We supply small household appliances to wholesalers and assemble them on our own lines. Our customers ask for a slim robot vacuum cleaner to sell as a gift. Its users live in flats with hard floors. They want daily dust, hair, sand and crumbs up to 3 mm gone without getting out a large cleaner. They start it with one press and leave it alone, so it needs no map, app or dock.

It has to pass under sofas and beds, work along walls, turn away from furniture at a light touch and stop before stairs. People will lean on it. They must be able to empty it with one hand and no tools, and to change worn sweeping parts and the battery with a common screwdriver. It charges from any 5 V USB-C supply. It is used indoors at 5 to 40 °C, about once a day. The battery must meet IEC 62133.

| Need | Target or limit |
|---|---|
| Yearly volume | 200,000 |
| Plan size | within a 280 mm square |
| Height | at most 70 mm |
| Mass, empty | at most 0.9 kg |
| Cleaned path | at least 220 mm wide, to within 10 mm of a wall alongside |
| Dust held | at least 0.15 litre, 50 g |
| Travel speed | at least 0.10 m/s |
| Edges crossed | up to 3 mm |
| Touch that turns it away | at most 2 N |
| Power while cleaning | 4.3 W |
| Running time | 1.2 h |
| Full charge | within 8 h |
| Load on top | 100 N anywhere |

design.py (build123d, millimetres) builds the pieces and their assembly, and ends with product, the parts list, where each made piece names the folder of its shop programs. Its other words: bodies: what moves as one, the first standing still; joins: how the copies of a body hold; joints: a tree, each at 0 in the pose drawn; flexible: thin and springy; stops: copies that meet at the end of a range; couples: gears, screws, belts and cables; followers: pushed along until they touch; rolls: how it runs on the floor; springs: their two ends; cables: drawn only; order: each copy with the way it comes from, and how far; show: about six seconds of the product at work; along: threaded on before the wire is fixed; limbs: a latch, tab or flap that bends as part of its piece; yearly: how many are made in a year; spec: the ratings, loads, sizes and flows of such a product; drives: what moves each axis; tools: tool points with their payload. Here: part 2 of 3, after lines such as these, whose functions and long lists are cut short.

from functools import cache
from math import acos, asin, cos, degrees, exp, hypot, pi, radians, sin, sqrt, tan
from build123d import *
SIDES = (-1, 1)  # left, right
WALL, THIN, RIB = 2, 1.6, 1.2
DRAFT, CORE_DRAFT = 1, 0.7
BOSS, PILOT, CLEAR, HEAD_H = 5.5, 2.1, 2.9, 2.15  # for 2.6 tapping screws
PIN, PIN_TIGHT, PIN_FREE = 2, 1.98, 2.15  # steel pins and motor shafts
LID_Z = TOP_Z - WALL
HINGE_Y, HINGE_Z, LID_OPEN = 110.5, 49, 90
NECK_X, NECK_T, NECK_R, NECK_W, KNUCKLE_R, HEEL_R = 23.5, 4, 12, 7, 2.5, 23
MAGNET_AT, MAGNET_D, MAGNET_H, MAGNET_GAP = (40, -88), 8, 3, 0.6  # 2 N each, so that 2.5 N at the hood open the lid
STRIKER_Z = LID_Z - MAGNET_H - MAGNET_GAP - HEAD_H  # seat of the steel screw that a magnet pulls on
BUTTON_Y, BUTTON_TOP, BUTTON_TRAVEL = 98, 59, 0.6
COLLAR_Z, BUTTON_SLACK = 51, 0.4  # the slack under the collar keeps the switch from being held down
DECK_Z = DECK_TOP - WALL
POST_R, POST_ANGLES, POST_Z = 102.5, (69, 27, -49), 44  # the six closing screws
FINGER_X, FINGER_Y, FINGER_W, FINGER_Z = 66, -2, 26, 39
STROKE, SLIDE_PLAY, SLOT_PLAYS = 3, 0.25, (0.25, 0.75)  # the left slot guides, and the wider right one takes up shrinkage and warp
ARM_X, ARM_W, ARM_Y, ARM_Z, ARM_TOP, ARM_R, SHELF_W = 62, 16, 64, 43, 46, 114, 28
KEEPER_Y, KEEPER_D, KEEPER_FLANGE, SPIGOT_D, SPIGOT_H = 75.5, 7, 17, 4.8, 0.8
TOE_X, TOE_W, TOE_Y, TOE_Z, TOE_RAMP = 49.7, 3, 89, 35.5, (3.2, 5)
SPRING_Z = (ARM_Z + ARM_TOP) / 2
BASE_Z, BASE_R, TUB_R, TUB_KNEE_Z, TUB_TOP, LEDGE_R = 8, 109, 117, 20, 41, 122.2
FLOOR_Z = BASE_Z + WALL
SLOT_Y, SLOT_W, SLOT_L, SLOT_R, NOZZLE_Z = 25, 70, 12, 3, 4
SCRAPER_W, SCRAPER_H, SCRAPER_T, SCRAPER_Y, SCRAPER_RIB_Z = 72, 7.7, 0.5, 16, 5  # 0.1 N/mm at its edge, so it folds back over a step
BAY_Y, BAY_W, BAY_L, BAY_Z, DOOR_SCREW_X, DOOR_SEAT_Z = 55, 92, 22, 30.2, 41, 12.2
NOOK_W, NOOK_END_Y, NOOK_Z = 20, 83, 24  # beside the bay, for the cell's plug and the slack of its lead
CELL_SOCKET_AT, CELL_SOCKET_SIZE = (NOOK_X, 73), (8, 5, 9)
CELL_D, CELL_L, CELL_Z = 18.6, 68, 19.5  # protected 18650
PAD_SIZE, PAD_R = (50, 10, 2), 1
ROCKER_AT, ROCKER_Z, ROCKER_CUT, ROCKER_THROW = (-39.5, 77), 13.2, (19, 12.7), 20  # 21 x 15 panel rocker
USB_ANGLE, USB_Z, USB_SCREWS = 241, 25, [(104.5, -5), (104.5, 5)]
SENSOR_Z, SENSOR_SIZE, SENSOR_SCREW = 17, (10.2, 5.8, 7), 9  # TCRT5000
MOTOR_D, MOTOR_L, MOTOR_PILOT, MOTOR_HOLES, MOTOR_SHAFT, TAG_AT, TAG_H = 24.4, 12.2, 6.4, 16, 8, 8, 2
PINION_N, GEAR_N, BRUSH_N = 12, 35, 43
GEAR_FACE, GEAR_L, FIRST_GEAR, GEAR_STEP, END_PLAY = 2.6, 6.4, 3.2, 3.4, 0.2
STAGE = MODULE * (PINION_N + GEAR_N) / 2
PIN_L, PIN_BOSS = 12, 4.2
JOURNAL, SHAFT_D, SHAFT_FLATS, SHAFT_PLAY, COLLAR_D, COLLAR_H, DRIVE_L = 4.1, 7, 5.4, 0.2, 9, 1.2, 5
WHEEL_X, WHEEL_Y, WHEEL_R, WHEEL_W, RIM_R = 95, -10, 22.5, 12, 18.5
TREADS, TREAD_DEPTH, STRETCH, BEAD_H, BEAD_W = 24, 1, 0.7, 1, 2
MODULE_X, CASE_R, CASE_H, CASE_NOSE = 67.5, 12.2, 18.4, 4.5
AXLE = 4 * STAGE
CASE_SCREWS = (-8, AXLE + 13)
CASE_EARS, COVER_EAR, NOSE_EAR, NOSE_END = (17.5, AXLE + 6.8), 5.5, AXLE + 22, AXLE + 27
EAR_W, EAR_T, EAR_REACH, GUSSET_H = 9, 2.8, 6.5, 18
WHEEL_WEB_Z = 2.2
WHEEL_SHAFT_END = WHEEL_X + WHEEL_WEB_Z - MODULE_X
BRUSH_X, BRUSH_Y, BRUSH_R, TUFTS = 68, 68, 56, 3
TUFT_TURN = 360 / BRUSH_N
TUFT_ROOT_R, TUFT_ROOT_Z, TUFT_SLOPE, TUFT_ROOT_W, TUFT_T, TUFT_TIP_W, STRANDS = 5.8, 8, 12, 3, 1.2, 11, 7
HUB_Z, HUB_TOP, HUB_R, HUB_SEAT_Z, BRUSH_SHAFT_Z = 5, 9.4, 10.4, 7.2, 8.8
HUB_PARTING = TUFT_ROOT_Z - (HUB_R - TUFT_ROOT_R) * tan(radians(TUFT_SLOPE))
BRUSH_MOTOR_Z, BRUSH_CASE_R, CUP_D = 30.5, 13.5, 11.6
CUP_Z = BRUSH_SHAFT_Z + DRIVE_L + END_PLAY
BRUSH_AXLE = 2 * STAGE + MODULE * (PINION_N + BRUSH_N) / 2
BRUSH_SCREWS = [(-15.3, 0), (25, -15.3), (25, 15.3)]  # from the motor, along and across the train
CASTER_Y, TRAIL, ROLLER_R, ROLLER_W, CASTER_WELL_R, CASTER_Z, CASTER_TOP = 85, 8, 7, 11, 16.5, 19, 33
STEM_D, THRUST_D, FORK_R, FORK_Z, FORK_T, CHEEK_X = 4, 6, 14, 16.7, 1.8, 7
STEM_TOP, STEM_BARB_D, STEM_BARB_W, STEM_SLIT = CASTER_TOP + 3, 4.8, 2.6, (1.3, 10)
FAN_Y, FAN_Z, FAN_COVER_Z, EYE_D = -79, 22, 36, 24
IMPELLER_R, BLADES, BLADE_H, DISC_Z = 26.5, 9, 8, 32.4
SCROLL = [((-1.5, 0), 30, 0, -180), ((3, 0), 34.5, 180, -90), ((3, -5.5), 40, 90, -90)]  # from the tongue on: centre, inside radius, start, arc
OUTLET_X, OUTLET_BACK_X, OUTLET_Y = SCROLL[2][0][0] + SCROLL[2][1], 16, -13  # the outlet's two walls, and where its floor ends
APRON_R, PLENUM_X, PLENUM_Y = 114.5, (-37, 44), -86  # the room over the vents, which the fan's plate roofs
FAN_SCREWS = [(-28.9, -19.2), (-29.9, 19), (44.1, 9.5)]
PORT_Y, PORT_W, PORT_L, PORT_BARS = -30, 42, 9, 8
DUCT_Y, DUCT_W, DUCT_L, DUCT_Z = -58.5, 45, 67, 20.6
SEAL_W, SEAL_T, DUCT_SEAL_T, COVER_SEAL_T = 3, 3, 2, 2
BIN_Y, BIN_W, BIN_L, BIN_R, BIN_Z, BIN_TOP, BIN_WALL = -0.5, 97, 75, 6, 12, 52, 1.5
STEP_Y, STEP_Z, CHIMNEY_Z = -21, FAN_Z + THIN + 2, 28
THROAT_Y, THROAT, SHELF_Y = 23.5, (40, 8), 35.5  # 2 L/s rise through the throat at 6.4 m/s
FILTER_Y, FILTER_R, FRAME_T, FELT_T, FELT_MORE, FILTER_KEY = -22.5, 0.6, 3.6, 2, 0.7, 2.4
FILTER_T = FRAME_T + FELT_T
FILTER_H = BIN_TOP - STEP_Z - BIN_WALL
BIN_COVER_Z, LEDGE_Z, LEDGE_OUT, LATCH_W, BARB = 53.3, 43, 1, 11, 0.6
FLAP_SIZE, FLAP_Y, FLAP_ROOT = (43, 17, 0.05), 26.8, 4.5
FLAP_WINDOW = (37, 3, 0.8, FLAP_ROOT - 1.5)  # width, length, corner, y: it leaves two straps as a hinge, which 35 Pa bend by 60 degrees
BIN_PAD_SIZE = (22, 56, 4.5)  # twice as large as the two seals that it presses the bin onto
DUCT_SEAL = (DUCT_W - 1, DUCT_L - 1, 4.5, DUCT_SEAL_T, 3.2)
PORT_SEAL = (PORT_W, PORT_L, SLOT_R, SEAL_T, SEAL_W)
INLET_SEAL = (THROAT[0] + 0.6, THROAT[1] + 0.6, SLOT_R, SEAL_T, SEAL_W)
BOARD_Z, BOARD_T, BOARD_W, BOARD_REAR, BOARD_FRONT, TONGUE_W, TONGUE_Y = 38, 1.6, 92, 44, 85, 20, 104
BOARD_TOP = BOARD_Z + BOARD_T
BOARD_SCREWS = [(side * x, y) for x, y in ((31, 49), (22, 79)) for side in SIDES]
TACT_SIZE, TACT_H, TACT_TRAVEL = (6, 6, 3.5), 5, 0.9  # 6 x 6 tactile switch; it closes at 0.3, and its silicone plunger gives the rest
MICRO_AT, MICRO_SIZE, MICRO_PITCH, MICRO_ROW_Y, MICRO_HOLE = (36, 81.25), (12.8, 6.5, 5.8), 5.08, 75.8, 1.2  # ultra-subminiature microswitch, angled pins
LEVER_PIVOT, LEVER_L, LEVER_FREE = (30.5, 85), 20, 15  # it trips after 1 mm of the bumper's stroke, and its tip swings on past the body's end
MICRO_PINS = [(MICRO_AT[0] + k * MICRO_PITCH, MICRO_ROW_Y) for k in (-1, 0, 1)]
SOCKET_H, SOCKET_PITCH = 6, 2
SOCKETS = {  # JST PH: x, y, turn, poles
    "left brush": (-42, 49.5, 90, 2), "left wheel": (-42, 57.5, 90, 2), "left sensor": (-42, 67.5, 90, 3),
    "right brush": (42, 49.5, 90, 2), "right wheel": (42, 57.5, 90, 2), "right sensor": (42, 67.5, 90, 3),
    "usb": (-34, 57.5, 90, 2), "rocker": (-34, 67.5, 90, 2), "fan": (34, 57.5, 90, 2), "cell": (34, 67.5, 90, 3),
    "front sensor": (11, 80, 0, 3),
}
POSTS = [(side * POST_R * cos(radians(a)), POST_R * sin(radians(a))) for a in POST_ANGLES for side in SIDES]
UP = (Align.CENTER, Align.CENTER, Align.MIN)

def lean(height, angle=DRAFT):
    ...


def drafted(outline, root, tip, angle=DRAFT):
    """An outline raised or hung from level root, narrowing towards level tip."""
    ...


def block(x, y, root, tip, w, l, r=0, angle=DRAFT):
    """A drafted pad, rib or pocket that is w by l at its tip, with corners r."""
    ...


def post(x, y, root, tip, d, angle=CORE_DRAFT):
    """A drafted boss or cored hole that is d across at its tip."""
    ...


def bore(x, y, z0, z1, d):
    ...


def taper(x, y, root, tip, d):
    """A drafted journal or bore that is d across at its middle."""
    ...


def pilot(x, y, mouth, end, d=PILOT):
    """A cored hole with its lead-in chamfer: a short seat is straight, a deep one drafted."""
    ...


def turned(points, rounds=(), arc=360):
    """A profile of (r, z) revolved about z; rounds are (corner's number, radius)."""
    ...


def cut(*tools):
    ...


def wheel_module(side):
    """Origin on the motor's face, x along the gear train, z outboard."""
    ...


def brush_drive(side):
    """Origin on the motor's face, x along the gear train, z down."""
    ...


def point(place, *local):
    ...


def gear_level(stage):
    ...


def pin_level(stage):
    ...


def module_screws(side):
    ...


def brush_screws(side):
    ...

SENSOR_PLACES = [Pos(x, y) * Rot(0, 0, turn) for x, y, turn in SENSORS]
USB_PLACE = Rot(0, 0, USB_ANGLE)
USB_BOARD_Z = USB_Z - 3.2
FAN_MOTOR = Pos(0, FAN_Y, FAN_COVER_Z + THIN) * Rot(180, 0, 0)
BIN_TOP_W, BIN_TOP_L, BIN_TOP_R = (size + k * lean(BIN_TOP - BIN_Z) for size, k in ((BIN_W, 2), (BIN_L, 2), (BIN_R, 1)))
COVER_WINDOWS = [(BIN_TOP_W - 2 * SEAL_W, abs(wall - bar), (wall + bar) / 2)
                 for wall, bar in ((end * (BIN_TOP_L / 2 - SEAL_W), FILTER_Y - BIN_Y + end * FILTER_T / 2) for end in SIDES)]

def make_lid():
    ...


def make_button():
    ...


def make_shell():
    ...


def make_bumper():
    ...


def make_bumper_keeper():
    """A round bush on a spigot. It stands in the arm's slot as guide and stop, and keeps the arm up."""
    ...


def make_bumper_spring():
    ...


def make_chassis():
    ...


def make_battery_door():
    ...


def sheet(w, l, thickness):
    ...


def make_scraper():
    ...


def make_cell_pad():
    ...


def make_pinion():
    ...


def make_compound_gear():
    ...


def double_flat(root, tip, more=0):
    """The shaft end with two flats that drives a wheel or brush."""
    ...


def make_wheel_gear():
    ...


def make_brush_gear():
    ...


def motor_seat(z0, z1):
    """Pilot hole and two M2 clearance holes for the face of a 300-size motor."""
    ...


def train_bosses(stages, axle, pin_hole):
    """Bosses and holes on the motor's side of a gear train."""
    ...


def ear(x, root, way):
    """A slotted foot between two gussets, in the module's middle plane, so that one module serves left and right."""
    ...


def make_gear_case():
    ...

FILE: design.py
def make_gear_cover():
    outside = CASE_H + THIN
    bush = (gear_level(4) + GEAR_FACE + COLLAR_H + END_PLAY, WHEEL_SHAFT_END - DRIVE_L - END_PLAY)
    with BuildPart() as cover:
        with BuildSketch(Plane.XY.offset(CASE_H)):  # it runs on past the case as the inner wall of the wheel's arch
            Circle(CASE_R)
            Rectangle(NOSE_END, 2 * CASE_R, align=(Align.MIN, Align.CENTER))
        extrude(amount=THIN)
        add(post(AXLE, 0, outside, bush[1], 14.8))  # dust lip
        cut(post(AXLE, 0, bush[1], outside, 12.3))
        add([post(AXLE, 0, CASE_H, bush[0], SHAFT_D + 3.2), post(AXLE, 0, outside, bush[1], SHAFT_D + 3.2), ear(COVER_EAR, outside, 1), ear(NOSE_EAR, CASE_H, -1)])
        add([block(AXLE / 2, side * (CASE_R - THIN - 0.9), CASE_H, CASE_H - 1.5, AXLE - 6, 1.1, angle=8) for side in SIDES])
        for k in (1, 2, 3):
            top = gear_level(k) + GEAR_L + END_PLAY
            add(post(k * STAGE, 0, CASE_H, top, PIN_BOSS))
            seat = pin_level(k) + PIN_L + 0.1
            cut(*pilot(k * STAGE, 0, top, seat, PIN_FREE), *([post(k * STAGE, 0, outside, seat + RIB, 2)] if k < 3 else []))
        cut(*pilot(AXLE, 0, *bush, SHAFT_D + SHAFT_PLAY), *[bore(x, 0, CASE_H, outside, CLEAR) for x in CASE_SCREWS])
    return cover.part


def make_wheel():
    inner, outer = -WHEEL_W / 2, WHEEL_W / 2
    web, hub = WHEEL_WEB_Z + THIN, WHEEL_WEB_Z - DRIVE_L
    with BuildPart() as wheel:
        add([post(0, 0, 0, end, 2 * RIM_R - 0.2, DRAFT) for end in (inner, outer)])
        add(bore(0, 0, -BEAD_W / 2, BEAD_W / 2, 2 * (RIM_R + BEAD_H)))  # bead that keeps the tyre on
        cut(post(0, 0, inner, WHEEL_WEB_Z, 2 * RIM_R - 3.2, DRAFT), post(0, 0, outer, web, 2 * RIM_R - 4, 10))
        add(post(0, 0, WHEEL_WEB_Z, inner + 0.5, 18.4, DRAFT))  # ring of the dust labyrinth
        add([block(13, 0, WHEEL_WEB_Z, -2, 8.6, 1).moved(Rot(0, 0, a)) for a in range(0, 360, 60)])
        cut(post(0, 0, inner, WHEEL_WEB_Z, 15.8, 1.5))
        add(post(0, 0, WHEEL_WEB_Z, hub, SHAFT_D + 3.2))
        cut(double_flat(hub, WHEEL_WEB_Z, 0.1), bore(0, 0, WHEEL_WEB_Z, web, CLEAR))
    return wheel.part


def make_tyre():
    with BuildPart() as tyre:
        with BuildSketch():
            Circle(WHEEL_R)
            with PolarLocations(WHEEL_R, TREADS, start_angle=180 / TREADS):
                Circle(TREAD_DEPTH, mode=Mode.SUBTRACT)
            Circle(RIM_R - STRETCH, mode=Mode.SUBTRACT)  # stretched on by 4 %
        extrude(amount=WHEEL_W / 2, both=True)
        Cylinder(RIM_R + BEAD_H - STRETCH, BEAD_W + 0.2, mode=Mode.SUBTRACT)
    return tyre.part


# ---------------------------------------------------------------- side brushes

def make_brush_cover():
    """Carries the motor over the gear case that the chassis forms."""
    bosses, holes = train_bosses(3, BRUSH_AXLE, PIN_FREE)
    with BuildPart() as cover:
        with BuildSketch():
            with Locations((BRUSH_AXLE / 2, 0)):
                SlotCenterToCenter(BRUSH_AXLE, 2 * BRUSH_CASE_R)
            with Locations(*BRUSH_SCREWS):
                Circle(3.1)
                Circle(CLEAR / 2, mode=Mode.SUBTRACT)
        extrude(amount=THIN)
        add(bosses + [block(BRUSH_AXLE / 2, side * (BRUSH_CASE_R - 2.3), THIN, THIN + 1.3, BRUSH_AXLE - 8, 1.1, angle=8) for side in SIDES])
        cut(*holes)
    return cover.part


def tuft_band(below, above):
    """A ring round the brush's axis along a tuft's middle line, which is straight in the hub and then bent up by the floor."""
    way = Vector(cos(radians(TUFT_SLOPE)), -sin(radians(TUFT_SLOPE)))
    root = Vector(TUFT_ROOT_R, TUFT_ROOT_Z)
    with BuildPart() as band:
        with BuildSketch(Plane.XZ):
            with BuildLine():
                for dz in (Vector(0, -below), Vector(0, above)):
                    straight = Line(root + dz, root + dz + way * (HUB_R - TUFT_ROOT_R + 2))
                    TangentArc(straight @ 1, Vector(BRUSH_R, TUFT_T / 2) + dz, tangent=way)
                for r, z in ((TUFT_ROOT_R, TUFT_ROOT_Z), (BRUSH_R, TUFT_T / 2)):
                    Line((r, z - below), (r, z + above))
            make_face()
        revolve(axis=Axis.Z)
    return band.part


@cache
def make_tuft():
    """A bundle of nylon bristles as it sits: free, it runs straight on to 3 below the floor."""
    length = BRUSH_R - TUFT_ROOT_R
    spread = degrees((TUFT_TIP_W - 0.8) / length)
    with BuildPart() as tuft:
        with BuildSketch(Plane((TUFT_ROOT_R, 0, -1))):
            with Locations((0.2, 0)):
                Rectangle(HUB_R - TUFT_ROOT_R + 1, TUFT_ROOT_W, align=(Align.MIN, Align.CENTER))
            with PolarLocations(length / 2 + 1.5, STRANDS, -spread / 2, spread, endpoint=True):
                Rectangle(length - 1, 0.8)
        extrude(amount=HUB_TOP + 1)
        add(tuft_band(TUFT_T / 2, TUFT_T / 2), mode=Mode.INTERSECT)
    return tuft.part


TUFT_TURNS = [Rot(0, 0, 360 * k / TUFTS) for k in range(TUFTS)]


def make_brush_hub():
    """A smooth disc, half sunk into the chassis, that slides over an edge."""
    with BuildPart() as hub:
        add(turned([(0, HUB_Z), (HUB_R - 2, HUB_Z), (HUB_R - 0.04, HUB_Z + 1), (HUB_R, HUB_PARTING), (HUB_R - 0.08, HUB_TOP), (0, HUB_TOP)]))
        pocket = turned([(6.5, HUB_Z + THIN), (HUB_R - 1.5, HUB_Z + THIN), (HUB_R - 1.4, HUB_TOP), (6.4, HUB_TOP)], arc=70)
        cut(*[pocket.moved(turn * Rot(0, 0, 25)) for turn in TUFT_TURNS])
        add(post(0, 0, HUB_TOP, BRUSH_SHAFT_Z + DRIVE_L, SHAFT_D + 3.2))
        cut(double_flat(BRUSH_SHAFT_Z + DRIVE_L, BRUSH_SHAFT_Z, 0.1), bore(0, 0, HUB_Z, HUB_TOP, CLEAR), post(0, 0, HUB_Z, HUB_SEAT_Z, 5.6))
        cut(*[make_tuft().moved(turn) for turn in TUFT_TURNS])
    return hub.part


# ---------------------------------------------------------------- caster

def stem_core():
    """Hollows the stem's root from below."""
    return post(0, 0, FORK_Z, CASTER_Z + 2, 1.5)


def make_caster_fork():
    """Its split stem snaps into the chassis, and pulls out from below with about 6 N. Trodden on, its disc lands on the well's roof."""
    neck, barb = CASTER_TOP + END_PLAY, STEM_BARB_D / 2
    with BuildPart() as fork:
        with BuildSketch(Plane.YZ):
            with Locations((-TRAIL, ROLLER_R)):
                Circle(3)
            Polygon((-TRAIL - 2.99, ROLLER_R), (-TRAIL + 2, ROLLER_R - 2.2), (7, FORK_Z), (-TRAIL - 3.3, FORK_Z), align=None)
        extrude(amount=10, both=True)
        add(Compound([block(side * CHEEK_X, 0, FORK_Z, 3, 1.8, 30, angle=CORE_DRAFT) for side in SIDES]), mode=Mode.INTERSECT)
        add([bore(0, 0, FORK_Z, FORK_Z + FORK_T, 2 * FORK_R), bore(0, 0, FORK_Z, CASTER_Z, THRUST_D), taper(0, 0, CASTER_Z, neck, STEM_D)])
        with BuildPart():
            add(turned([(0, neck - 0.2), (STEM_D / 2 - 0.15, neck - 0.2), (barb, neck + 0.35), (barb, neck + 0.7), (barb - 0.9, STEM_TOP), (0, STEM_TOP)]))
            Box(STEM_BARB_W, STEM_BARB_D, 2 * STEM_TOP, mode=Mode.INTERSECT)
        with BuildSketch(Plane.YZ), Locations((0, STEM_TOP)):
            SlotOverall(2 * STEM_SLIT[1], STEM_SLIT[0], rotation=90)
        extrude(amount=STEM_D, both=True, mode=Mode.SUBTRACT)
        cut(stem_core())
        with Locations((0, -TRAIL, ROLLER_R)):
            Cylinder(PIN_TIGHT / 2, 20, rotation=(0, 90, 0), mode=Mode.SUBTRACT)
    return fork.part


def make_caster_roller():
    half = ROLLER_W / 2
    with BuildPart() as roller:
        with BuildSketch(Plane.XZ):
            with BuildLine():
                ThreePointArc((ROLLER_R - 0.7, -half), (ROLLER_R, 0), (ROLLER_R - 0.7, half))
                Polyline((ROLLER_R - 0.7, half), (5.1, half), (4.9, 0.8), (2.6, 0.8), (2.5, half + 0.2), (PIN_FREE / 2 + 0.07, half + 0.2), (PIN_FREE / 2, 0), (PIN_FREE / 2 + 0.07, -half - 0.2),
                         (2.5, -half - 0.2), (2.6, -0.8), (4.9, -0.8), (5.1, -half), (ROLLER_R - 0.7, -half))
            make_face()
        revolve(axis=Axis.Z)
    return roller.part


# ---------------------------------------------------------------- fan

def scroll_line(more):
    """The scroll from its tongue to the end of its outlet, further out by more."""
    arcs = [CenterArc(centre, r + more, start, arc, mode=Mode.PRIVATE) for centre, r, start, arc in SCROLL]
    return [*arcs, Line(arcs[-1] @ 1, (OUTLET_X + more, -40), mode=Mode.PRIVATE)]


def scroll_wall(inside, outside):
    with BuildSketch() as wall:
        with BuildLine():
            inner, outer = scroll_line(inside), scroll_line(outside)
            add([edge for curve in inner + outer for edge in curve.edges()])
            Line(inner[0] @ 0, outer[0] @ 0)
            Line(inner[-1] @ 1, outer[-1] @ 1)
        make_face()
        with Locations((0, -FAN_Y)):
            Circle(APRON_R - 0.3, mode=Mode.INTERSECT)
    return wall.sketch


def fan_plate():
    """Covers the scroll, and its outlet as far as the chassis' wall."""
    rim = THIN + 0.5
    with BuildSketch() as plate:
        for (x, y), r, start, arc in SCROLL:
            with BuildLine():
                bow = CenterArc((x, y), r + rim, start, arc)
                Polyline(bow @ 1, (0, 5), bow @ 0)
            make_face()
        Circle(IMPELLER_R)
        Polygon((OUTLET_BACK_X - rim, -40), (OUTLET_X + rim, -40), (OUTLET_X + rim, SCROLL[2][0][1]), (0, 5), (OUTLET_BACK_X - rim, -20), align=None)
        with Locations((0, -FAN_Y)):
            Circle(APRON_R, mode=Mode.INTERSECT)
        with Locations(*FAN_SCREWS):
            Circle(3.5)
    return plate.sketch


def make_fan_housing():
    tongue, tongue_r = SCROLL[0][:2]
    with BuildPart() as housing:
        with BuildSketch(Plane.XY.offset(FAN_Z)):
            with Locations((PLENUM_X[0] - 1, PLENUM_Y - FAN_Y + 1)):  # roof of the exhaust's room
                Rectangle(PLENUM_X[1] - PLENUM_X[0] + 1, 40, align=(Align.MIN, Align.MAX))
            with Locations((0, -FAN_Y)):
                Circle(APRON_R, mode=Mode.INTERSECT)
            add(fan_plate())
            with BuildSketch(mode=Mode.SUBTRACT):  # the way down from the outlet to the vents
                with Locations((OUTLET_BACK_X + 0.4, OUTLET_Y)):
                    Rectangle(OUTLET_X - OUTLET_BACK_X - 0.8, 30, align=(Align.MIN, Align.MAX))
                with Locations(tongue):
                    Circle(tongue_r + THIN + 0.5, mode=Mode.SUBTRACT)
            with Locations((0, DUCT_Y - FAN_Y)):  # roof of the air channel
                RectangleRounded(DUCT_W + 6, DUCT_L + 6, 6)
            with BuildSketch(mode=Mode.SUBTRACT), Locations((0, PORT_Y - FAN_Y)):  # port with its grille
                RectangleRounded(PORT_W, PORT_L, SLOT_R)
                with GridLocations((PORT_W + RIB) / (PORT_BARS + 1), 1, PORT_BARS, 1):
                    Rectangle(RIB, PORT_L, mode=Mode.SUBTRACT)
            Circle(EYE_D / 2, mode=Mode.SUBTRACT)
        extrude(amount=THIN)
        add([drafted(scroll_wall(0, THIN), FAN_Z + THIN, FAN_COVER_Z, CORE_DRAFT), *[post(x, y, FAN_Z + THIN, FAN_COVER_Z, 6) for x, y in FAN_SCREWS]])
        add(block(OUTLET_BACK_X - THIN / 2, -30, FAN_Z + THIN, FAN_COVER_Z, THIN - 0.3, 7.8, angle=CORE_DRAFT))
        cut(*[post(x, y, FAN_COVER_Z, FAN_Z, CLEAR) for x, y in FAN_SCREWS])
    return housing.part


def make_fan_cover():
    with BuildPart() as cover:
        with BuildSketch(Plane.XY.offset(FAN_COVER_Z)):
            add(fan_plate())
            with Locations(*FAN_SCREWS):
                Circle(CLEAR / 2, mode=Mode.SUBTRACT)
        extrude(amount=THIN)
        with BuildSketch(Plane.XY.offset(FAN_COVER_Z)):  # lip that centres it in the scroll
            add(scroll_wall(-1.2, -0.05))
        extrude(amount=-1.2)
        cut(*motor_seat(FAN_COVER_Z, FAN_COVER_Z + THIN))
    return cover.part


def make_impeller():
    def polar(r, a):
        return r * cos(radians(a)), r * sin(radians(a))

    with BuildPart() as impeller:
        add(bore(0, 0, DISC_Z, DISC_Z + 1.4, 2 * IMPELLER_R))
        with BuildSketch(mode=Mode.PRIVATE) as blade:  # swept back for clockwise running, seen from above
            with BuildLine():
                lead = ThreePointArc(polar(11, 0), polar(18.5, 22), polar(IMPELLER_R - 0.3, 37))
                trail = ThreePointArc(polar(11, 8), polar(18.5, 26.8), polar(IMPELLER_R - 0.3, 40.5))
                Line(lead @ 0, trail @ 0)
                Line(lead @ 1, trail @ 1)
            make_face()
        vane = drafted(blade.sketch, DISC_Z, DISC_Z - BLADE_H, CORE_DRAFT)
        add([vane.moved(Rot(0, 0, 360 * k / BLADES)) for k in range(BLADES)])
        add([post(0, 0, DISC_Z, DISC_Z - 3, 5.5), post(0, 0, DISC_Z + 1.4, FAN_COVER_Z - 0.6, 5.5)])
        cut(bore(0, 0, DISC_Z - 3, FAN_COVER_Z, PIN_TIGHT), post(0, 0, FAN_COVER_Z - 0.6, FAN_COVER_Z - 0.9, PIN_TIGHT, 45))
    return impeller.part


def foam_ring(w, l, r, thickness, width):
    """A die-cut seal round an opening of w by l."""
    with BuildPart() as ring:
        with BuildSketch():
            RectangleRounded(w + 2 * width, l + 2 * width, r + width)
            RectangleRounded(w, l, r, mode=Mode.SUBTRACT)
        extrude(amount=thickness)
    return ring.part


def make_duct_seal():
    return foam_ring(*DUCT_SEAL)


def make_port_seal():
    return foam_ring(*PORT_SEAL)


def make_inlet_seal():
    return foam_ring(*INLET_SEAL)


# ---------------------------------------------------------------- bin

def bin_body(inset):
    """The bin with its raised rear step, its inlet throat and the hollow shelf for the flap, inset from its outer face."""
    with BuildPart() as body:
        add(block(0, BIN_Y, BIN_TOP, BIN_Z + inset, BIN_W - 2 * inset, BIN_L - 2 * inset, BIN_R - inset))
        cut(block(0, STEP_Y + inset - 15, BIN_Z - 1, STEP_Z + inset, 120, 30))
        rear, front = THROAT_Y - THROAT[1] / 2, SHELF_Y + 2 * inset
        cut(block(0, (rear + front) / 2, BIN_Z - 1, CHIMNEY_Z - BIN_WALL + inset, THROAT[0] + 2 * inset, front - rear + 2 * inset, SLOT_R + inset))
    return body.part


def make_bin():
    with BuildPart() as box:
        add(bin_body(0))
        cut(bin_body(BIN_WALL))
        for side in SIDES:  # ribs that guide the filter, further apart on the side of its key, and ledges for the cover's latches
            x = side * (BIN_W / 2 - 2.4)
            add([block(x, FILTER_Y + FILTER_T / 2 + 1.1, BIN_Z + BIN_WALL, BIN_TOP - 1, 3.4, RIB, angle=CORE_DRAFT),
                 block(x, FILTER_Y - FILTER_T / 2 - 1.1 - FILTER_KEY * (side > 0), STEP_Z + BIN_WALL, BIN_TOP - 1, 3.4, RIB, angle=CORE_DRAFT),
                 block(side * BIN_TOP_W / 2, FINGER_Y, BIN_TOP, LEDGE_Z, 2 * LEDGE_OUT, LATCH_W)])
        add(block(0, THROAT_Y + THROAT[1] / 2 + 0.9, CHIMNEY_Z - BIN_WALL, BIN_Z, THROAT[0] + 1, RIB))  # the throat's front wall
        cut(block(0, THROAT_Y, CHIMNEY_Z + 0.1, CHIMNEY_Z - WALL, THROAT[0] - 0.2, THROAT[1] - 0.2, SLOT_R), block(0, PORT_Y, STEP_Z + WALL, STEP_Z - 0.1, PORT_W, PORT_L, SLOT_R))
    return box.part


def latch_windows():
    """The windows through which the tops of the latches' barbs are moulded."""
    return [block(side * (BIN_TOP_W / 2 + LEDGE_OUT - 0.1), FINGER_Y, BIN_COVER_Z + WALL, LEDGE_Z - 0.1, 1.4, LATCH_W + 1, angle=CORE_DRAFT) for side in SIDES]


def make_bin_cover():
    skirt, latch_x = BIN_TOP - 2.5, BIN_TOP_W / 2 + LEDGE_OUT - BARB
    with BuildPart() as cover:
        add(block(0, BIN_Y, BIN_COVER_Z + THIN, skirt, BIN_TOP_W + 2.9, BIN_TOP_L + 2.9, BIN_TOP_R + 1.45))
        cut(block(0, BIN_Y, skirt, BIN_COVER_Z, BIN_TOP_W + 0.4, BIN_TOP_L + 0.4, BIN_TOP_R + 0.2))
        for side in SIDES:
            cut(block(side * latch_x, FINGER_Y, skirt, BIN_COVER_Z, 8, LATCH_W + 4))
            add(block(side * (latch_x + 0.5), FINGER_Y, BIN_COVER_Z + THIN, BIN_COVER_Z, 4.4, LATCH_W + 8, 1))
            with BuildPart():
                add(block(side * (latch_x + 1.2), FINGER_Y, BIN_COVER_Z, LEDGE_Z - 3, 2.3, LATCH_W, angle=CORE_DRAFT))
                with BuildSketch(Plane.XZ):  # lead-in of 30 degrees
                    Polygon((side * (latch_x - 0.3), LEDGE_Z - 0.4), (side * (latch_x + 1.3), LEDGE_Z - 3.2), (side * (latch_x - 0.3), LEDGE_Z - 3.2), align=None)
                extrude(amount=20, both=True, mode=Mode.SUBTRACT)
        cut(*latch_windows())
    return cover.part


def make_cover_seal():
    """A ring with a bar that seals on the filter."""
    with BuildPart() as seal:
        with BuildSketch():
            RectangleRounded(BIN_TOP_W, BIN_TOP_L, BIN_TOP_R)
            for w, l, y in COVER_WINDOWS:
                with Locations((0, y)):
                    RectangleRounded(w, l, BIN_TOP_R - SEAL_W, mode=Mode.SUBTRACT)
        extrude(amount=COVER_SEAL_T)
    return seal.part


def make_bin_pad():
    return sheet(*BIN_PAD_SIZE)


def filter_corners(more):
    """The filter follows the bin's drafted side walls, wider and deeper by more; y is up."""
    half = BIN_TOP_W / 2 - BIN_WALL - 0.2 + more
    return [(lean(FILTER_H) - half, -more), (half - lean(FILTER_H), -more), (half, FILTER_H), (-half, FILTER_H)]


def filter_outline(more):
    with BuildSketch() as outline:
        Polygon(*filter_corners(more), align=None)
        fillet(outline.vertices(), FILTER_R)
    return outline.sketch


def make_filter_frame():
    """A grid with a stiff rim, behind the fleece. The rim is deeper on the right, so that it enters the bin one way round only."""
    with BuildPart() as frame:
        add(drafted(filter_outline(0), 0, FRAME_T + FILTER_KEY, CORE_DRAFT))
        cut(block(-4, FILTER_H / 2, FRAME_T + FILTER_KEY, FRAME_T, BIN_W, 2 * FILTER_H))
        cut(block(0, FILTER_H / 2, FRAME_T + FILTER_KEY, THIN, BIN_W - 2 * BIN_WALL - 3.2, FILTER_H - 3.2, 1))
        with BuildSketch(), Locations((0, FILTER_H / 2)), GridLocations(14.8, 1, 6, 1):
            RectangleRounded(13, FILTER_H - 5, 1.5)
        extrude(amount=FRAME_T, mode=Mode.SUBTRACT)
    return frame.part


def make_filter():
    """Stands over its frame, so that it seals on the bin's walls and step."""
    with BuildPart() as felt:
        extrude(filter_outline(FELT_MORE), amount=FELT_T, dir=(0, 0, 1))
    return felt.part


def make_inlet_flap():
    with BuildPart() as flap:
        with BuildSketch():
            RectangleRounded(*FLAP_SIZE[:2], SLOT_R)
            with Locations((0, FLAP_WINDOW[3])):
                RectangleRounded(*FLAP_WINDOW[:3], mode=Mode.SUBTRACT)
        extrude(amount=FLAP_SIZE[2])
    return flap.part


# ---------------------------------------------------------------- board

def board_outline():
    with BuildSketch() as outline:
        with Locations((0, BOARD_REAR)):
            Rectangle(BOARD_W, BOARD_FRONT - BOARD_REAR, align=(Align.CENTER, Align.MIN))
            Rectangle(TONGUE_W, TONGUE_Y - BOARD_REAR, align=(Align.CENTER, Align.MIN))
        fillet(outline.vertices(), 1.5)
    return outline.sketch


def make_main_board():
    with BuildPart() as board:
        extrude(board_outline(), amount=BOARD_T)
        cut(*[bore(x, y, 0, BOARD_T, CLEAR) for x, y in BOARD_SCREWS], *[bore(side * x, y, 0, BOARD_T, MICRO_HOLE) for x, y in MICRO_PINS for side in SIDES])
    return board.part


# ---------------------------------------------------------------- bought parts

def make_motor():
    with BuildPart() as case:
        add(bore(0, 0, -MOTOR_L, 0, MOTOR_D))
        fillet(case.edges().group_by(Axis.Z)[-1], 0.8)
        add(bore(0, 0, 0, 1.5, MOTOR_PILOT))
        with Locations(*[(side * TAG_AT, 0, -MOTOR_L - TAG_H) for side in SIDES]):
            Box(2, 0.4, TAG_H, align=UP)
        cut(bore(0, 0, 1 - MOTOR_L, 1.5, PIN + 0.06), bore(0, 0, 1.8 - MOTOR_L, -3.7, 19), *[bore(0, side * MOTOR_HOLES / 2, -3.2, 0, 2) for side in SIDES])
    return case.part


def make_motor_rotor():
    with BuildPart() as rotor:
        add([bore(0, 0, 1.1 - MOTOR_L, MOTOR_SHAFT, PIN), bore(0, 0, 2.1 - MOTOR_L, -4, 18.4)])
        chamfer(rotor.edges().group_by(Axis.Z)[-1], 0.2)
    return rotor.part


def make_pin(length):
    with BuildPart() as pin:
        Cylinder(PIN / 2, length, align=UP)
        chamfer(pin.edges().filter_by(GeomType.CIRCLE), 0.2)
    return pin.part


def make_screw(d, length, head_d, head_h, point_l):
    """Pan head with a cross recess."""
    with BuildPart() as screw:
        add(turned([(0, -length), (0.1 * d if point_l > 1 else 0.38 * d, -length), (d / 2, point_l - length), (d / 2, 0), (head_d / 2, 0), (head_d / 2, head_h), (0, head_h)], [(5, 0.45 * head_h)]))
        cut(*[block(0, 0, head_h, 0.4 * head_h, w, l, angle=8) for w, l in ((0.8 * d, 0.4), (0.4, 0.8 * d))])
    return screw.part


def make_tapping_screw(length):
    return make_screw(2.6, length, 4.9, HEAD_H, 2.1)


def make_magnet():
    with BuildPart() as magnet:
        Cylinder(MAGNET_D / 2, MAGNET_H, align=UP)
        chamfer(magnet.edges().filter_by(GeomType.CIRCLE), 0.15)
    return magnet.part


def make_cell():
    with BuildPart() as cell:
        Cylinder(CELL_D / 2, CELL_L)
        fillet(cell.edges().filter_by(GeomType.CIRCLE), 0.8)
    return cell.part


def make_rocker_switch():
    with BuildPart() as switch:
        Box(21, 15, 2, align=UP)
        with Locations((0, 0, -11)):
            Box(*ROCKER_CUT, 11, align=UP)
        with Locations(*[(side * 3.5, 0, -17) for side in SIDES]):
            Box(0.8, 4.8, 6, align=UP)
        Box(17, 10.4, 7, mode=Mode.SUBTRACT)
        Cylinder(1.05, 12, rotation=(90, 0, 0), mode=Mode.SUBTRACT)
        with BuildSketch(Plane.XZ):  # barbs that catch behind the panel
            for side in SIDES:
                Polygon((side * 9.4, -THIN - 0.05), (side * 10.05, -THIN - 0.05), (side * 9.4, -6), align=None)
        extrude(amount=2.5, both=True)
    return switch.part


def make_main_switch_rocker():
    with BuildPart() as rocker:
        with BuildSketch(Plane.XZ):
            Polygon((-9, -1.5), (9, -1.5), (9, 3.7), (0, 3), (-9, 3.7), align=None)
            Circle(8.3, mode=Mode.INTERSECT)
        extrude(amount=5, both=True)
        Cylinder(1, 11.8, rotation=(90, 0, 0))
    return rocker.part


def make_cell_socket():
    """Snaps into the nook's roof with its mouth down, so that the cell is unplugged from its door."""
    w, l, h = CELL_SOCKET_SIZE
    with BuildPart() as socket:
        Box(w + 2, l + 2, 1, align=UP)
        with Locations((0, 0, -h)):
            Box(w, l, h, align=UP)
        with BuildSketch(Plane.XZ):
            for side in SIDES:
                Polygon((side * (w / 2 - 0.1), -THIN - 0.1), (side * (w / 2 + 0.6), -THIN - 0.1), (side * (w / 2 - 0.1), -6), align=None)
        extrude(amount=1, both=True)
    return socket.part


def make_usb_socket():
    """USB-C socket on its breakout board; x is outward."""
    with BuildPart() as socket:
        with Locations((TUB_R - 9.7, 0, USB_BOARD_Z)):
            Box(14, 16, BOARD_T, align=UP)
        with BuildSketch(Plane.YZ.offset(TUB_R)), Locations((0, USB_Z)):
            SlotOverall(9, 3.25)
        extrude(amount=-7.4)
        with BuildSketch(Plane.YZ.offset(TUB_R)), Locations((0, USB_Z)):
            SlotOverall(8.4, 2.6)
            Rectangle(6.7, 0.7, mode=Mode.SUBTRACT)
        extrude(amount=-6.2, mode=Mode.SUBTRACT)
        cut(*[bore(x, y, USB_BOARD_Z, USB_Z, CLEAR) for x, y in USB_SCREWS])
    return socket.part


def make_drop_sensor():
    with BuildPart() as sensor:
        with Locations((3, 0, SENSOR_Z)):
            Box(18, 7.6, 1.2, align=UP)
        with Locations((0, 0, SENSOR_Z - SENSOR_SIZE[2] + 1.4)):
            Box(*SENSOR_SIZE[:2], SENSOR_SIZE[2] - 1.4, align=UP)
            with GridLocations(3.6, 1, 2, 1):
                Sphere(1.4)
        cut(bore(SENSOR_SCREW, 0, SENSOR_Z, SENSOR_Z + 2, CLEAR))
    return sensor.part


def make_power_switch():
    with BuildPart() as body:
        Box(*TACT_SIZE, align=UP)
        cut(bore(0, 0, 2 - TACT_TRAVEL, TACT_SIZE[2], 3.6))
    return body.part


def make_power_switch_plunger():
    with BuildPart() as plunger:
        add(bore(0, 0, 2, TACT_H, 3.5))
    return plunger.part


def make_bumper_switch():
    """Origin on the lever's pivot. The pins leave its base and bend down to the right."""
    base, foot = MICRO_AT[1] - MICRO_SIZE[1] / 2 - LEVER_PIVOT[1], -MICRO_SIZE[2] / 2 - BOARD_T - 1
    with BuildPart() as body:
        with Locations((MICRO_AT[0] - LEVER_PIVOT[0], MICRO_AT[1] - LEVER_PIVOT[1], 0)):
            Box(*MICRO_SIZE)
        add([bore(0, 0, side * 1.9, side * MICRO_SIZE[2] / 2, 1.7) for side in SIDES])
        cut(bore(0, 0, -2.6, 2.6, 0.96))
        for x, y in MICRO_PINS:
            row = y - LEVER_PIVOT[1]
            with BuildSketch(Plane.YZ.offset(x - LEVER_PIVOT[0])):
                Polygon((base, 0.2), (row - 0.2, 0.2), (row - 0.2, foot), (row + 0.2, foot), (row + 0.2, -0.2), (base, -0.2), align=None)
            extrude(amount=0.45, both=True)
    return body.part


def make_left_bumper_switch():
    """The same switch as it is sold with its pins bent to the left."""
    with BuildPart() as body:
        add(make_bumper_switch())
        mirror(about=Plane.YZ, mode=Mode.REPLACE)
    return body.part


def make_bumper_switch_lever():
    with BuildPart() as lever:
        Cylinder(0.45, 5)
        Box(LEVER_L, 0.3, 3.6, align=(Align.MIN, Align.CENTER, Align.CENTER))
    return lever.part


# ---------------------------------------------------------------- where the copies stand

FLIP = Rot(180, 0, 0)
TRAINS = [wheel_module(side) for side in SIDES] + [brush_drive(side) for side in SIDES]
MODULES = TRAINS[:2]
GEARS = [(train, k) for train, stages in zip(TRAINS, (3, 3, 2, 2)) for k in range(1, stages + 1)]
WHEELS = [module * Pos(AXLE, 0, WHEEL_X - MODULE_X) for module in MODULES]
BRUSHES = [Pos(side * BRUSH_X, BRUSH_Y) * Rot(0, 0, 90 - side * TUFT_TURN) for side in SIDES]
MICROS = [Pos(side * LEVER_PIVOT[0], LEVER_PIVOT[1], BOARD_TOP + MICRO_SIZE[2] / 2) for side in SIDES]
LEVER_REST = degrees(asin((TOE_Y - LEVER_PIVOT[1] - 0.15) / LEVER_L))
KEEPERS = [Pos(side * ARM_X, KEEPER_Y, ARM_TOP + SLIDE_PLAY) for side in SIDES]
FILTER_PLACE = Pos(0, FILTER_Y + FILTER_T / 2, STEP_Z + BIN_WALL) * Rot(90, 0, 0)
SCREWS = {  # all 2.6 x 8, thread-forming and locked by the plastic's grip
    "gear cover": [module * Pos(x, 0, CASE_H + THIN) for module in MODULES for x in CASE_SCREWS],
    "wheel": [wheel * Pos(0, 0, WHEEL_WEB_Z + THIN) for wheel in WHEELS],
    "brush cover": [Pos(x, y, BRUSH_MOTOR_Z) for side in SIDES for x, y in brush_screws(side)],
    "brush": [brush * Pos(0, 0, HUB_SEAT_Z) * FLIP for brush in BRUSHES],
    "sensor": [place * Pos(SENSOR_SCREW, 0, SENSOR_Z + 1.2) for place in SENSOR_PLACES],
    "usb": [USB_PLACE * Pos(x, y, USB_BOARD_Z + BOARD_T) for x, y in USB_SCREWS],
    "board": [Pos(x, y, BOARD_TOP) for x, y in BOARD_SCREWS],
    "shell": [Pos(x, y, POST_Z - THIN) * FLIP for x, y in POSTS],
    "door": [Pos(side * DOOR_SCREW_X, BAY_Y, DOOR_SEAT_Z - THIN) * FLIP for side in SIDES],
    "striker": [Pos(side * MAGNET_AT[0], MAGNET_AT[1], STRIKER_Z) for side in SIDES],
}

if __name__ == "__main__":
    motor, rotor, pinion, gear, tuft = make_motor(), make_motor_rotor(), make_pinion(), make_compound_gear(), make_tuft()
    case, cover, wheel_gear, wheel, tyre = make_gear_case(), make_gear_cover(), make_wheel_gear(), make_wheel(), make_tyre()
    brush_cover, brush_gear, hub = make_brush_cover(), make_brush_gear(), make_brush_hub()
    keeper, spring, magnet, sensor = make_bumper_keeper(), make_bumper_spring(), make_magnet(), make_drop_sensor()
    lever, pin = make_bumper_switch_lever(), make_pin(PIN_L)
    screw, module_screw, keeper_screw, fan_screw = (make_tapping_screw(length) for length in (8, 10, 12, 22))
    motor_screw = make_screw(2, 4, 4, 1.6, 0.25)
    assembly = Compound(children=[
        Pos() * make_chassis(),  # Chassis-1
        Pos() * make_shell(),  # Upper shell-1
        Pos() * make_lid(),  # Lid-1
        Pos() * make_bumper(),  # Bumper-1
        Pos(0, BUTTON_Y) * make_button(),  # Button-1
        *[Pos(side * (NECK_X - 0.5), HINGE_Y, HINGE_Z) * Rot(0, 90, 0) * Pos(0, 0, -PIN_L / 2) * pin for side in SIDES],  # Hinge pin
        *[Pos(side * MAGNET_AT[0], MAGNET_AT[1], LID_Z - MAGNET_H) * magnet for side in SIDES],  # Magnet
        *[place * keeper for place in KEEPERS],  # Bumper keeper

        *[Pos(side * ARM_X, ARM_Y, SPRING_Z) * Rot(90, 0, 0) * spring for side in SIDES],  # Bumper spring
        *[train * motor for train in TRAINS],  # Motor
        *[train * rotor for train in TRAINS],  # Motor rotor
        *[train * Pos(0, 0, FIRST_GEAR - 1) * pinion for train in TRAINS],  # Pinion
        *[train * Pos(k * STAGE, 0, gear_level(k)) * gear for train, k in GEARS],  # Compound gear
        *[train * Pos(k * STAGE, 0, pin_level(k)) * pin for train, k in GEARS],  # Gear pin
        *[module * case for module in MODULES],  # Gear case
        *[module * cover for module in MODULES],  # Gear cover
        *[module * Pos(AXLE, 0, gear_level(4)) * wheel_gear for module in MODULES],  # Wheel gear
        *[place * wheel for place in WHEELS],  # Wheel
        *[place * tyre for place in WHEELS],  # Tyre
        *[brush_drive(side) * brush_cover for side in SIDES],  # Brush cover
        *[brush_drive(side) * Pos(BRUSH_AXLE, 0, gear_level(3)) * Rot(0, 0, side * TUFT_TURN) * brush_gear for side in SIDES],  # Brush gear
        *[place * hub for place in BRUSHES],  # Brush hub
        *[place * turn * tuft for place in BRUSHES for turn in TUFT_TURNS],  # Tuft
        Pos(0, CASTER_Y) * make_caster_fork(),  # Caster fork-1
        Pos(0, CASTER_Y - TRAIL, ROLLER_R) * Rot(0, 90, 0) * make_caster_roller(),  # Caster roller-1
        Pos(-8, CASTER_Y - TRAIL, ROLLER_R) * Rot(0, 90, 0) * make_pin(16),  # Caster axle-1
        Pos(0, FAN_Y) * make_fan_housing(),  # Fan housing-1
        Pos(0, FAN_Y) * make_fan_cover(),  # Fan cover-1
        Pos(0, FAN_Y) * make_impeller(),  # Impeller-1
        FAN_MOTOR * motor,  # Fan motor-1
        FAN_MOTOR * rotor,  # Fan motor rotor-1
        Pos(0, DUCT_Y, FAN_Z - DUCT_SEAL_T) * make_duct_seal(),  # Duct seal-1
        Pos(0, PORT_Y, FAN_Z + THIN) * make_port_seal(),  # Port seal-1
        Pos(0, THROAT_Y, FLOOR_Z) * make_inlet_seal(),  # Inlet seal-1
        Pos() * make_bin(),  # Bin-1
        Pos() * make_bin_cover(),  # Bin cover-1
        Pos(0, BIN_Y, BIN_COVER_Z - COVER_SEAL_T) * make_cover_seal(),  # Cover seal-1
        Pos(0, BIN_Y, BIN_COVER_Z + THIN) * make_bin_pad(),  # Bin pad-1
        FILTER_PLACE * Pos(0, 0, FELT_T) * make_filter_frame(),  # Filter frame-1
        FILTER_PLACE * make_filter(),  # Filter-1
        Pos(0, FLAP_Y, CHIMNEY_Z) * make_inlet_flap(),  # Inlet flap-1
        Pos(0, SCRAPER_Y + SCRAPER_T / 2, BASE_Z - SCRAPER_H / 2) * Rot(90, 0, 0) * make_scraper(),  # Scraper-1
        Pos(0, BAY_Y, CELL_Z) * Rot(0, 90, 0) * make_cell(),  # Cell-1
        Pos(0, BAY_Y, BAY_Z - PAD_SIZE[2]) * make_cell_pad(),  # Cell pad-1
        Pos(0, BAY_Y) * make_battery_door(),  # Battery door-1
        Pos(0, 0, BOARD_Z) * make_main_board(),  # Main board-1
        Pos(0, BUTTON_Y, BOARD_TOP) * make_power_switch(),  # Power switch-1
        Pos(0, BUTTON_Y, BOARD_TOP) * make_power_switch_plunger(),  # Power switch plunger-1
        MICROS[0] * make_left_bumper_switch(),  # Left bumper switch-1
        MICROS[0] * Rot(0, 0, 180 - LEVER_REST) * lever,  # Left bumper switch lever-1
        MICROS[1] * make_bumper_switch(),  # Bumper switch-1
        MICROS[1] * Rot(0, 0, LEVER_REST) * lever,  # Bumper switch lever-1
        Pos(*ROCKER_AT, ROCKER_Z) * FLIP * make_rocker_switch(),  # Main switch-1
        Pos(*ROCKER_AT, ROCKER_Z) * FLIP * Rot(0, ROCKER_THROW / 2, 0) * make_main_switch_rocker(),  # Main switch rocker-1
        Pos(*CELL_SOCKET_AT, NOOK_Z + THIN) * make_cell_socket(),  # Cell socket-1
        USB_PLACE * make_usb_socket(),  # USB socket-1
        *[place * sensor for place in SENSOR_PLACES],  # Drop sensor
        *[place * screw for places in SCREWS.values() for place in places],  # Screw
        *[Pos(x, y, WHEEL_R + EAR_T / 2) * module_screw for side in SIDES for x, y in module_screws(side)],  # Module screw
        *[place * Pos(0, 0, ARM_Z - ARM_TOP - 2 * SLIDE_PLAY - 1.5) * FLIP * keeper_screw for place in KEEPERS],  # Keeper screw
        *[Pos(x, y + FAN_Y, FAN_COVER_Z + THIN) * fan_screw for x, y in FAN_SCREWS],  # Fan screw
        *[face * Pos(0, side * MOTOR_HOLES / 2, THIN) * motor_screw for face in TRAINS + [FAN_MOTOR] for side in SIDES],  # Motor screw
    ])


# ---------------------------------------------------------------- the product

X, Y, Z, DOWN = (1, 0, 0), (0, 1, 0), (0, 0, 1), (0, 0, -1)
HANDS = dict(zip(("left", "right"), SIDES))
SWITCHES = [["Left bumper switch-1", "Left bumper switch lever-1"], ["Bumper switch-1", "Bumper switch lever-1"]]
TRAIN_NAMES = ["left wheel", "right wheel", "left brush", "right brush"]


def copies(piece, *numbers):
    return [f"{piece}-{n}" for n in numbers]


def screws(group):
    groups = [name for name, places in SCREWS.items() for _ in places]
    return [f"Screw-{n}" for n, name in enumerate(groups, 1) if name == group]


def gear_numbers(n):
    """The compound gears and pins of train n, from its motor on."""
    return [k for k, (train, _) in enumerate(GEARS, 1) if train is TRAINS[n - 1]]


def put(names, way=Z, travel=40):
    return {"put": [names] if isinstance(names, str) else names, "from": way, "travel": travel}


def hinge(name, at, axis, on="chassis", **more):
    return {"name": name, "type": "hinge", "on": on, "moves": name, "at": at, "axis": axis, **more}


def slide(name, at, axis, span, **more):
    return {"name": name, "type": "slide", "on": "chassis", "moves": name, "at": at, "axis": axis, "range": span, **more}


def motor_group(plate, motor, driven, n, way):
    """A motor screwed to its plate, and a pinion or impeller pressed on; way is where the shaft points."""
    return [{"put": [plate]}, put(motor, [-v for v in way], 15), put(copies("Motor screw", 2 * n - 1, 2 * n), way, 25), put(driven, way, 25)]


bodies = {
    "chassis": [],
    "lid": ["Lid-1", *copies("Magnet", 1, 2)],
    "bumper": ["Bumper-1"],
    "button": ["Button-1"],
    "power switch": ["Power switch plunger-1"],
    "main switch": ["Main switch rocker-1"],
    "bin": ["Bin-1", "Bin cover-1", "Cover seal-1", "Bin pad-1", "Filter frame-1", "Filter-1", "Inlet flap-1"],
    "caster": ["Caster fork-1", "Caster axle-1"],
    "caster roller": ["Caster roller-1"],
    "fan": ["Fan motor rotor-1", "Impeller-1"],
}
joints = [
    # Two magnets keep the lid shut, and it stands open just past its balance. Pushed on with 2.5 N, the robot tips.
    hinge("lid", (0, HINGE_Y, HINGE_Z), (-1, 0, 0), range=[0, LID_OPEN], holds_by="hand"),
    # Struck at one side, the bumper also yaws by 1 degree in its slots and trips that side's switch alone
    slide("bumper", (0, KEEPER_Y, SPRING_Z), (0, -1, 0), [0, STROKE]),
    # The button rests on the tactile switch, whose spring returns it
    slide("button", (0, BUTTON_Y, DECK_Z), DOWN, [-BUTTON_SLACK, BUTTON_TRAVEL], holds_by="hand"),
    slide("power switch", (0, BUTTON_Y, BOARD_TOP + TACT_H), DOWN, [0, TACT_TRAVEL]),
    hinge("main switch", (*ROCKER_AT, ROCKER_Z), Y, range=[0, ROCKER_THROW], holds_by=["Main switch rocker-1", "Main switch-1"]),
    # The shut lid presses the bin onto its seals through the foam pad
    slide("bin", (0, BIN_Y, BIN_Z), Z, [0, 50], comes_out=True, after={"lid": LID_OPEN}, holds_by="hand"),
    hinge("caster", (0, CASTER_Y, CASTER_Z), Z),
    hinge("caster roller", (0, CASTER_Y - TRAIL, ROLLER_R), X, on="caster"),
    hinge("fan", (0, FAN_Y, DISC_Z), DOWN),
]
joins = [
    # Hinge pins, caster axle and motor shafts hold by their knurls, which are drawn smooth
    *[[pin, "Upper shell-1", "press"] for pin in copies("Hinge pin", 1, 2)],
    ["Caster axle-1", "Caster fork-1", "press"], ["Impeller-1", "Fan motor rotor-1", "press"],
    *[[magnet, "Lid-1", "glue"] for magnet in copies("Magnet", 1, 2)],
    # Foam, scraper and flap are stuck on by adhesive tape, and the fleece by hot melt
    ["Duct seal-1", "Fan housing-1", "glue"], ["Port seal-1", "Fan housing-1", "glue"], ["Inlet seal-1", "Chassis-1", "glue"],
    ["Cell pad-1", "Chassis-1", "glue"], ["Scraper-1", "Chassis-1", "glue"], ["Cover seal-1", "Bin cover-1", "glue"],
    ["Bin pad-1", "Bin cover-1", "glue"], ["Filter-1", "Filter frame-1", "glue"], ["Inlet flap-1", "Bin-1", "glue"],
    ["Main switch-1", "Chassis-1", "snap"], ["Cell socket-1", "Chassis-1", "snap"], ["Bin cover-1", "Bin-1", "snap"], ["Caster fork-1", "Chassis-1", "snap"],
    *[[switch, "Main board-1", "solder"] for switch in ["Power switch-1", *(body for body, _ in SWITCHES)]],
]
followers = [{"joint": "power switch", "between": ["Power switch plunger-1", "Button-1"], "toward": -1}]
couples = []
# 13,000 rpm without load and 7 mN m at stall; under the impeller's 1.7 mN m it runs at 9,800 rpm, 27 m/s at the tips
drives = [{"joint": "fan", "by": ["Fan motor-1", "Fan motor rotor-1"], "rated": 0.0017, "peak": 0.007, "speed": 59000}]

for n, (hand, side) in enumerate(HANDS.items(), 1):
    bodies[f"{hand} wheel"] = [f"Wheel gear-{n}", f"Wheel-{n}", f"Tyre-{n}", screws("wheel")[n - 1]]
    bodies[f"{hand} brush"] = [f"Brush gear-{n}", f"Brush hub-{n}", screws("brush")[n - 1], *copies("Tuft", *range(TUFTS * (n - 1) + 1, TUFTS * n + 1))]
    bodies[f"{hand} switch"] = SWITCHES[n - 1][1:]
    joints += [hinge(f"{hand} wheel", (side * WHEEL_X, WHEEL_Y, WHEEL_R), (-1, 0, 0)),
               hinge(f"{hand} brush", (side * BRUSH_X, BRUSH_Y, CUP_Z), (0, 0, side)),
               hinge(f"{hand} switch", point(MICROS[n - 1], 0, 0, 0), (0, 0, -side), range=[LEVER_REST - LEVER_FREE, LEVER_REST + 0.5])]
    joins += [[f"Tyre-{n}", f"Wheel-{n}", "press"], *[[f"Brush hub-{n}", tuft, "overmould"] for tuft in bodies[f"{hand} brush"][3:]]]
    followers.append({"joint": f"{hand} switch", "between": [SWITCHES[n - 1][1], "Bumper-1"], "toward": -1})
    # 6,000 rpm without load and 2 mN m at stall, through 72.4 : 1 to a wheel and 30.5 : 1 to a brush
    drives += [{"joint": f"{hand} wheel", "by": [f"Motor-{n}", f"Motor rotor-{n}"], "rated": 0.025, "peak": 0.08, "speed": 497},
               {"joint": f"{hand} brush", "by": [f"Motor-{n + 2}", f"Motor rotor-{n + 2}"], "rated": 0.01, "peak": 0.035, "speed": 1180}]

for n, (name, train) in enumerate(zip(TRAIN_NAMES, TRAINS), 1):
    axis = next(joint["axis"] for joint in joints if joint["name"] == name)
    members = [(f"{name} motor", [f"Pinion-{n}", f"Motor rotor-{n}"])] + [(f"{name} gear {k}", [f"Compound gear-{g}"]) for k, g in enumerate(gear_numbers(n), 1)]
    driven, count = name, GEAR_N if n <= 2 else BRUSH_N
    for k, (member, pieces) in reversed(list(enumerate(members))):
        bodies[member] = pieces
        joints.append(hinge(member, point(train, k * STAGE, 0, gear_level(k + 1)), axis))
        couples.append({"follows": member, "drive": driven, "ratio": -count / PINION_N, "between": [pieces[0], bodies[driven][0]]})
        driven, count = member, GEAR_N
    # A gear pin is only a light press: it is shut in between the two halves of its case
    joins += [[f"Pinion-{n}", f"Motor rotor-{n}", "press"], *[[f"Gear pin-{g}", f"Gear case-{n}" if n <= 2 else "Chassis-1", "press"] for g in gear_numbers(n)]]

order = [
    {"put": ["Chassis-1"]},
    put("Scraper-1", DOWN, 10), put("Inlet seal-1"), put("Cell pad-1", DOWN, 30), put(["Main switch-1", "Main switch rocker-1"], DOWN, 30), put("Cell socket-1", Z, 20),
    put(copies("Drop sensor", 1, 2, 3)), put(screws("sensor")),
    {"put": ["USB socket-1"], "path": [point(USB_PLACE, -4, 0, 0), (0, 0, 30)]}, put(screws("usb")),
    {"group": "caster", "steps": [{"put": ["Caster fork-1"]}, put("Caster roller-1", DOWN, 15), put("Caster axle-1", X, 20)]},
    put("@caster", DOWN, 35),
]
for n, (hand, side) in enumerate(HANDS.items(), 1):
    out, gears = (side, 0, 0), gear_numbers(n + 2)
    order += [
        put(copies("Gear pin", *gears)), put(f"Brush gear-{n}"), *[put(f"Compound gear-{g}") for g in reversed(gears)],
        {"group": f"{hand} brush motor", "steps": motor_group(f"Brush cover-{n}", [f"Motor-{n + 2}", f"Motor rotor-{n + 2}"], f"Pinion-{n + 2}", n + 2, DOWN)},
        put(f"@{hand} brush motor"), put(screws("brush cover")[3 * n - 3:3 * n]),
        {"group": f"{hand} wheel", "steps": [{"put": [f"Wheel-{n}"]}, put(f"Tyre-{n}", out, 15)]},
        {"group": f"{hand} module", "steps": [
            *motor_group(f"Gear case-{n}", [f"Motor-{n}", f"Motor rotor-{n}"], f"Pinion-{n}", n, out),
            put(copies("Gear pin", *gear_numbers(n)), out, 25), *[put(f"Compound gear-{g}", out, 25) for g in gear_numbers(n)],
            put(f"Wheel gear-{n}", out, 25), put(f"Gear cover-{n}", out, 25), put(screws("gear cover")[2 * n - 2:2 * n], out, 15),
            put(f"@{hand} wheel", out, 15), put(screws("wheel")[n - 1], out, 15)]},
        put(f"@{hand} module", Z, 50), put(copies("Module screw", *range(4 * n - 3, 4 * n + 1))),
    ]
order += [
    {"group": "fan housing", "steps": [{"put": ["Fan housing-1"]}, put("Duct seal-1", DOWN, 10), put("Port seal-1", Z, 20)]},
    {"group": "fan motor", "steps": motor_group("Fan cover-1", ["Fan motor-1", "Fan motor rotor-1"], "Impeller-1", 5, DOWN)},
    put("@fan housing"), put("@fan motor"), put(copies("Fan screw", 1, 2, 3)),
    {"group": "board", "steps": [{"put": ["Main board-1"]}, put(["Power switch-1", "Power switch plunger-1"], Z, 10),
                                 *[put(switch, Z, 10) for switch in SWITCHES]]},
    put("@board"), put(screws("board")),  # then the leads are laid in their forks and plugged in
    {"group": "filter", "steps": [{"put": ["Filter frame-1"]}, put("Filter-1", Y, 10)]},
    {"group": "bin cover", "steps": [{"put": ["Bin cover-1"]}, put("Cover seal-1", DOWN, 15), put("Bin pad-1", Z, 10)]},
    {"group": "bin", "steps": [{"put": ["Bin-1"]}, put("Inlet flap-1", Z, 30), put("@filter", Z, 30), put("@bin cover", Z, 15)]},
    {"group": "lid", "steps": [{"put": ["Lid-1"]}, put(copies("Magnet", 1, 2), DOWN, 10)]},
    {"group": "top", "steps": [
        {"put": ["Upper shell-1"]}, put(screws("striker"), Z, 15), put("@bin", Z, 50), put("@lid", Z, 35),
        put("Hinge pin-1", (-1, 0, 0), 25), put("Hinge pin-2", X, 25), put("Button-1", DOWN, 25), put(copies("Bumper spring", 1, 2), DOWN, 20),
        put("Bumper-1", Y, 110), put(copies("Bumper keeper", 1, 2), DOWN, 20), put(copies("Keeper screw", 1, 2), DOWN, 20)]},
    put("@top", Z, 55), put(screws("shell"), DOWN, 50),
    # The cell is plugged in while it lies beside the empty bay, on its 60 mm lead.
    put("Cell-1", DOWN, 30), put("Battery door-1", DOWN, 15), put(screws("door"), DOWN, 20),
    *[{"group": f"{hand} brush", "steps": [{"put": bodies[f"{hand} brush"][3:]}, put(f"Brush hub-{n}", Z, 10)]} for n, hand in enumerate(HANDS, 1)],
    *[put(f"@{hand} brush", DOWN, 15) for hand in HANDS], put(screws("brush"), DOWN, 20),
]


COLOURS = ("red", "black", "yellow")


def lead(socket, way, ends, arrival, colours=COLOURS):
    """The wires of one plug: up from its socket, side by side along the way (place, direction), and each to its own terminal."""
    x, y, turn, poles = SOCKETS[socket]
    wires = []
    for k, end in enumerate(ends):
        step = k - (poles - 1) / 2
        pin = Pos(x, y) * Rot(0, 0, turn) * Pos(step * SOCKET_PITCH, 0, BOARD_TOP + SOCKET_H)
        beside = [["chassis", tuple(Vector(at) + Vector(across) * (step * WIRE_D)), heading] for at, heading, across in way]
        wires.append({"d": WIRE_D, "finish": f"{colours[k]} plastic", "through": [["chassis", tuple(pin.position), Z], *beside, ["chassis", end, arrival]]})
    return wires


def tags(face):
    return [point(face, side * TAG_AT, 0, -MOTOR_L - TAG_H / 2) for side in SIDES]


WIRE_D, LOOP_Z, BACK = 1, BOARD_TOP + SOCKET_H + 4, (0, -1, 0)
# Rails. +BATT: the cell, 3.7 V, through its own protection and the socket in its nook, on plug "cell" with its thermistor.
#   VSW: +BATT through the 2 A resettable fuse and the rocker (plug "rocker"), which cuts every drive; 1.2 A running, some microamperes asleep.
#     Rectifier D6 lies across the rocker, cathode to the fuse: switched off and pushed by hand, the wheel motors feed the cell, which holds VSW down.
#   VUSB: 5 V, 0.3 A from the USB socket (plug "usb") to the TP4056 charger and its lamp; it charges between 3 and 44 degrees C.
#     The controller sleeps while VUSB is there, so nothing else draws on the cell and the charge ends at 28 mA.
#   VIR: VSW through Q4, in pulses of 75 mA and only while the robot runs.
# Wheel motors, 0.12 A and 0.4 A stalled, started and reversed softly to stay under the limits below: the TB6612's two bridges, plugs "left wheel" and "right wheel", over a shunt of 220 milliohms.
# Brush motors, 0.08 A and 0.4 A stalled: transistor Q2, plugs "left brush" and "right brush", over a shunt of 470 milliohms.
#   Brush and fan motors have red on their plus tags, and so fed turn anticlockwise, seen from the shaft. That turns the right brush anticlockwise from above.
#   The socket "left brush" has its poles the other way round on the board, so the left brush turns clockwise and both sweep inward.
# Fan, 0.75 A and 2 A stalled on the cell, started softly: Q1, plug "fan", over a shunt of 50 milliohms.
# The controller reads the three shunts. Over 0.35 A at the wheels for 0.3 s, or over 0.55 A at once (a low obstacle, a high edge), it backs off and turns;
#   over 0.3 A at the brushes or 1.2 A at the fan for 0.3 s it stops all drives and beeps.
#   It backs at most half as far, by time, as it has just driven straight ahead, and restarts at half speed until the caster trails.
#   Of the time ahead, that at half speed counts half, and the last 0.3 s, when it may have stood blocked, not at all.
# Drop sensors: emitters on VIR, 25 mA each; collectors to the controller's analogue inputs, which are read lit and unlit to take off daylight.
#   Plugs "left sensor", "right sensor" and "front sensor".
# The button's and the bumper's switches stand on the board and go to the controller, which starts and stops the drives.
# Each lead is soldered at its part and ends in a keyed plug, whose housing is not drawn
cables, SENSOR_PADS = [], (-4, -2, 0)
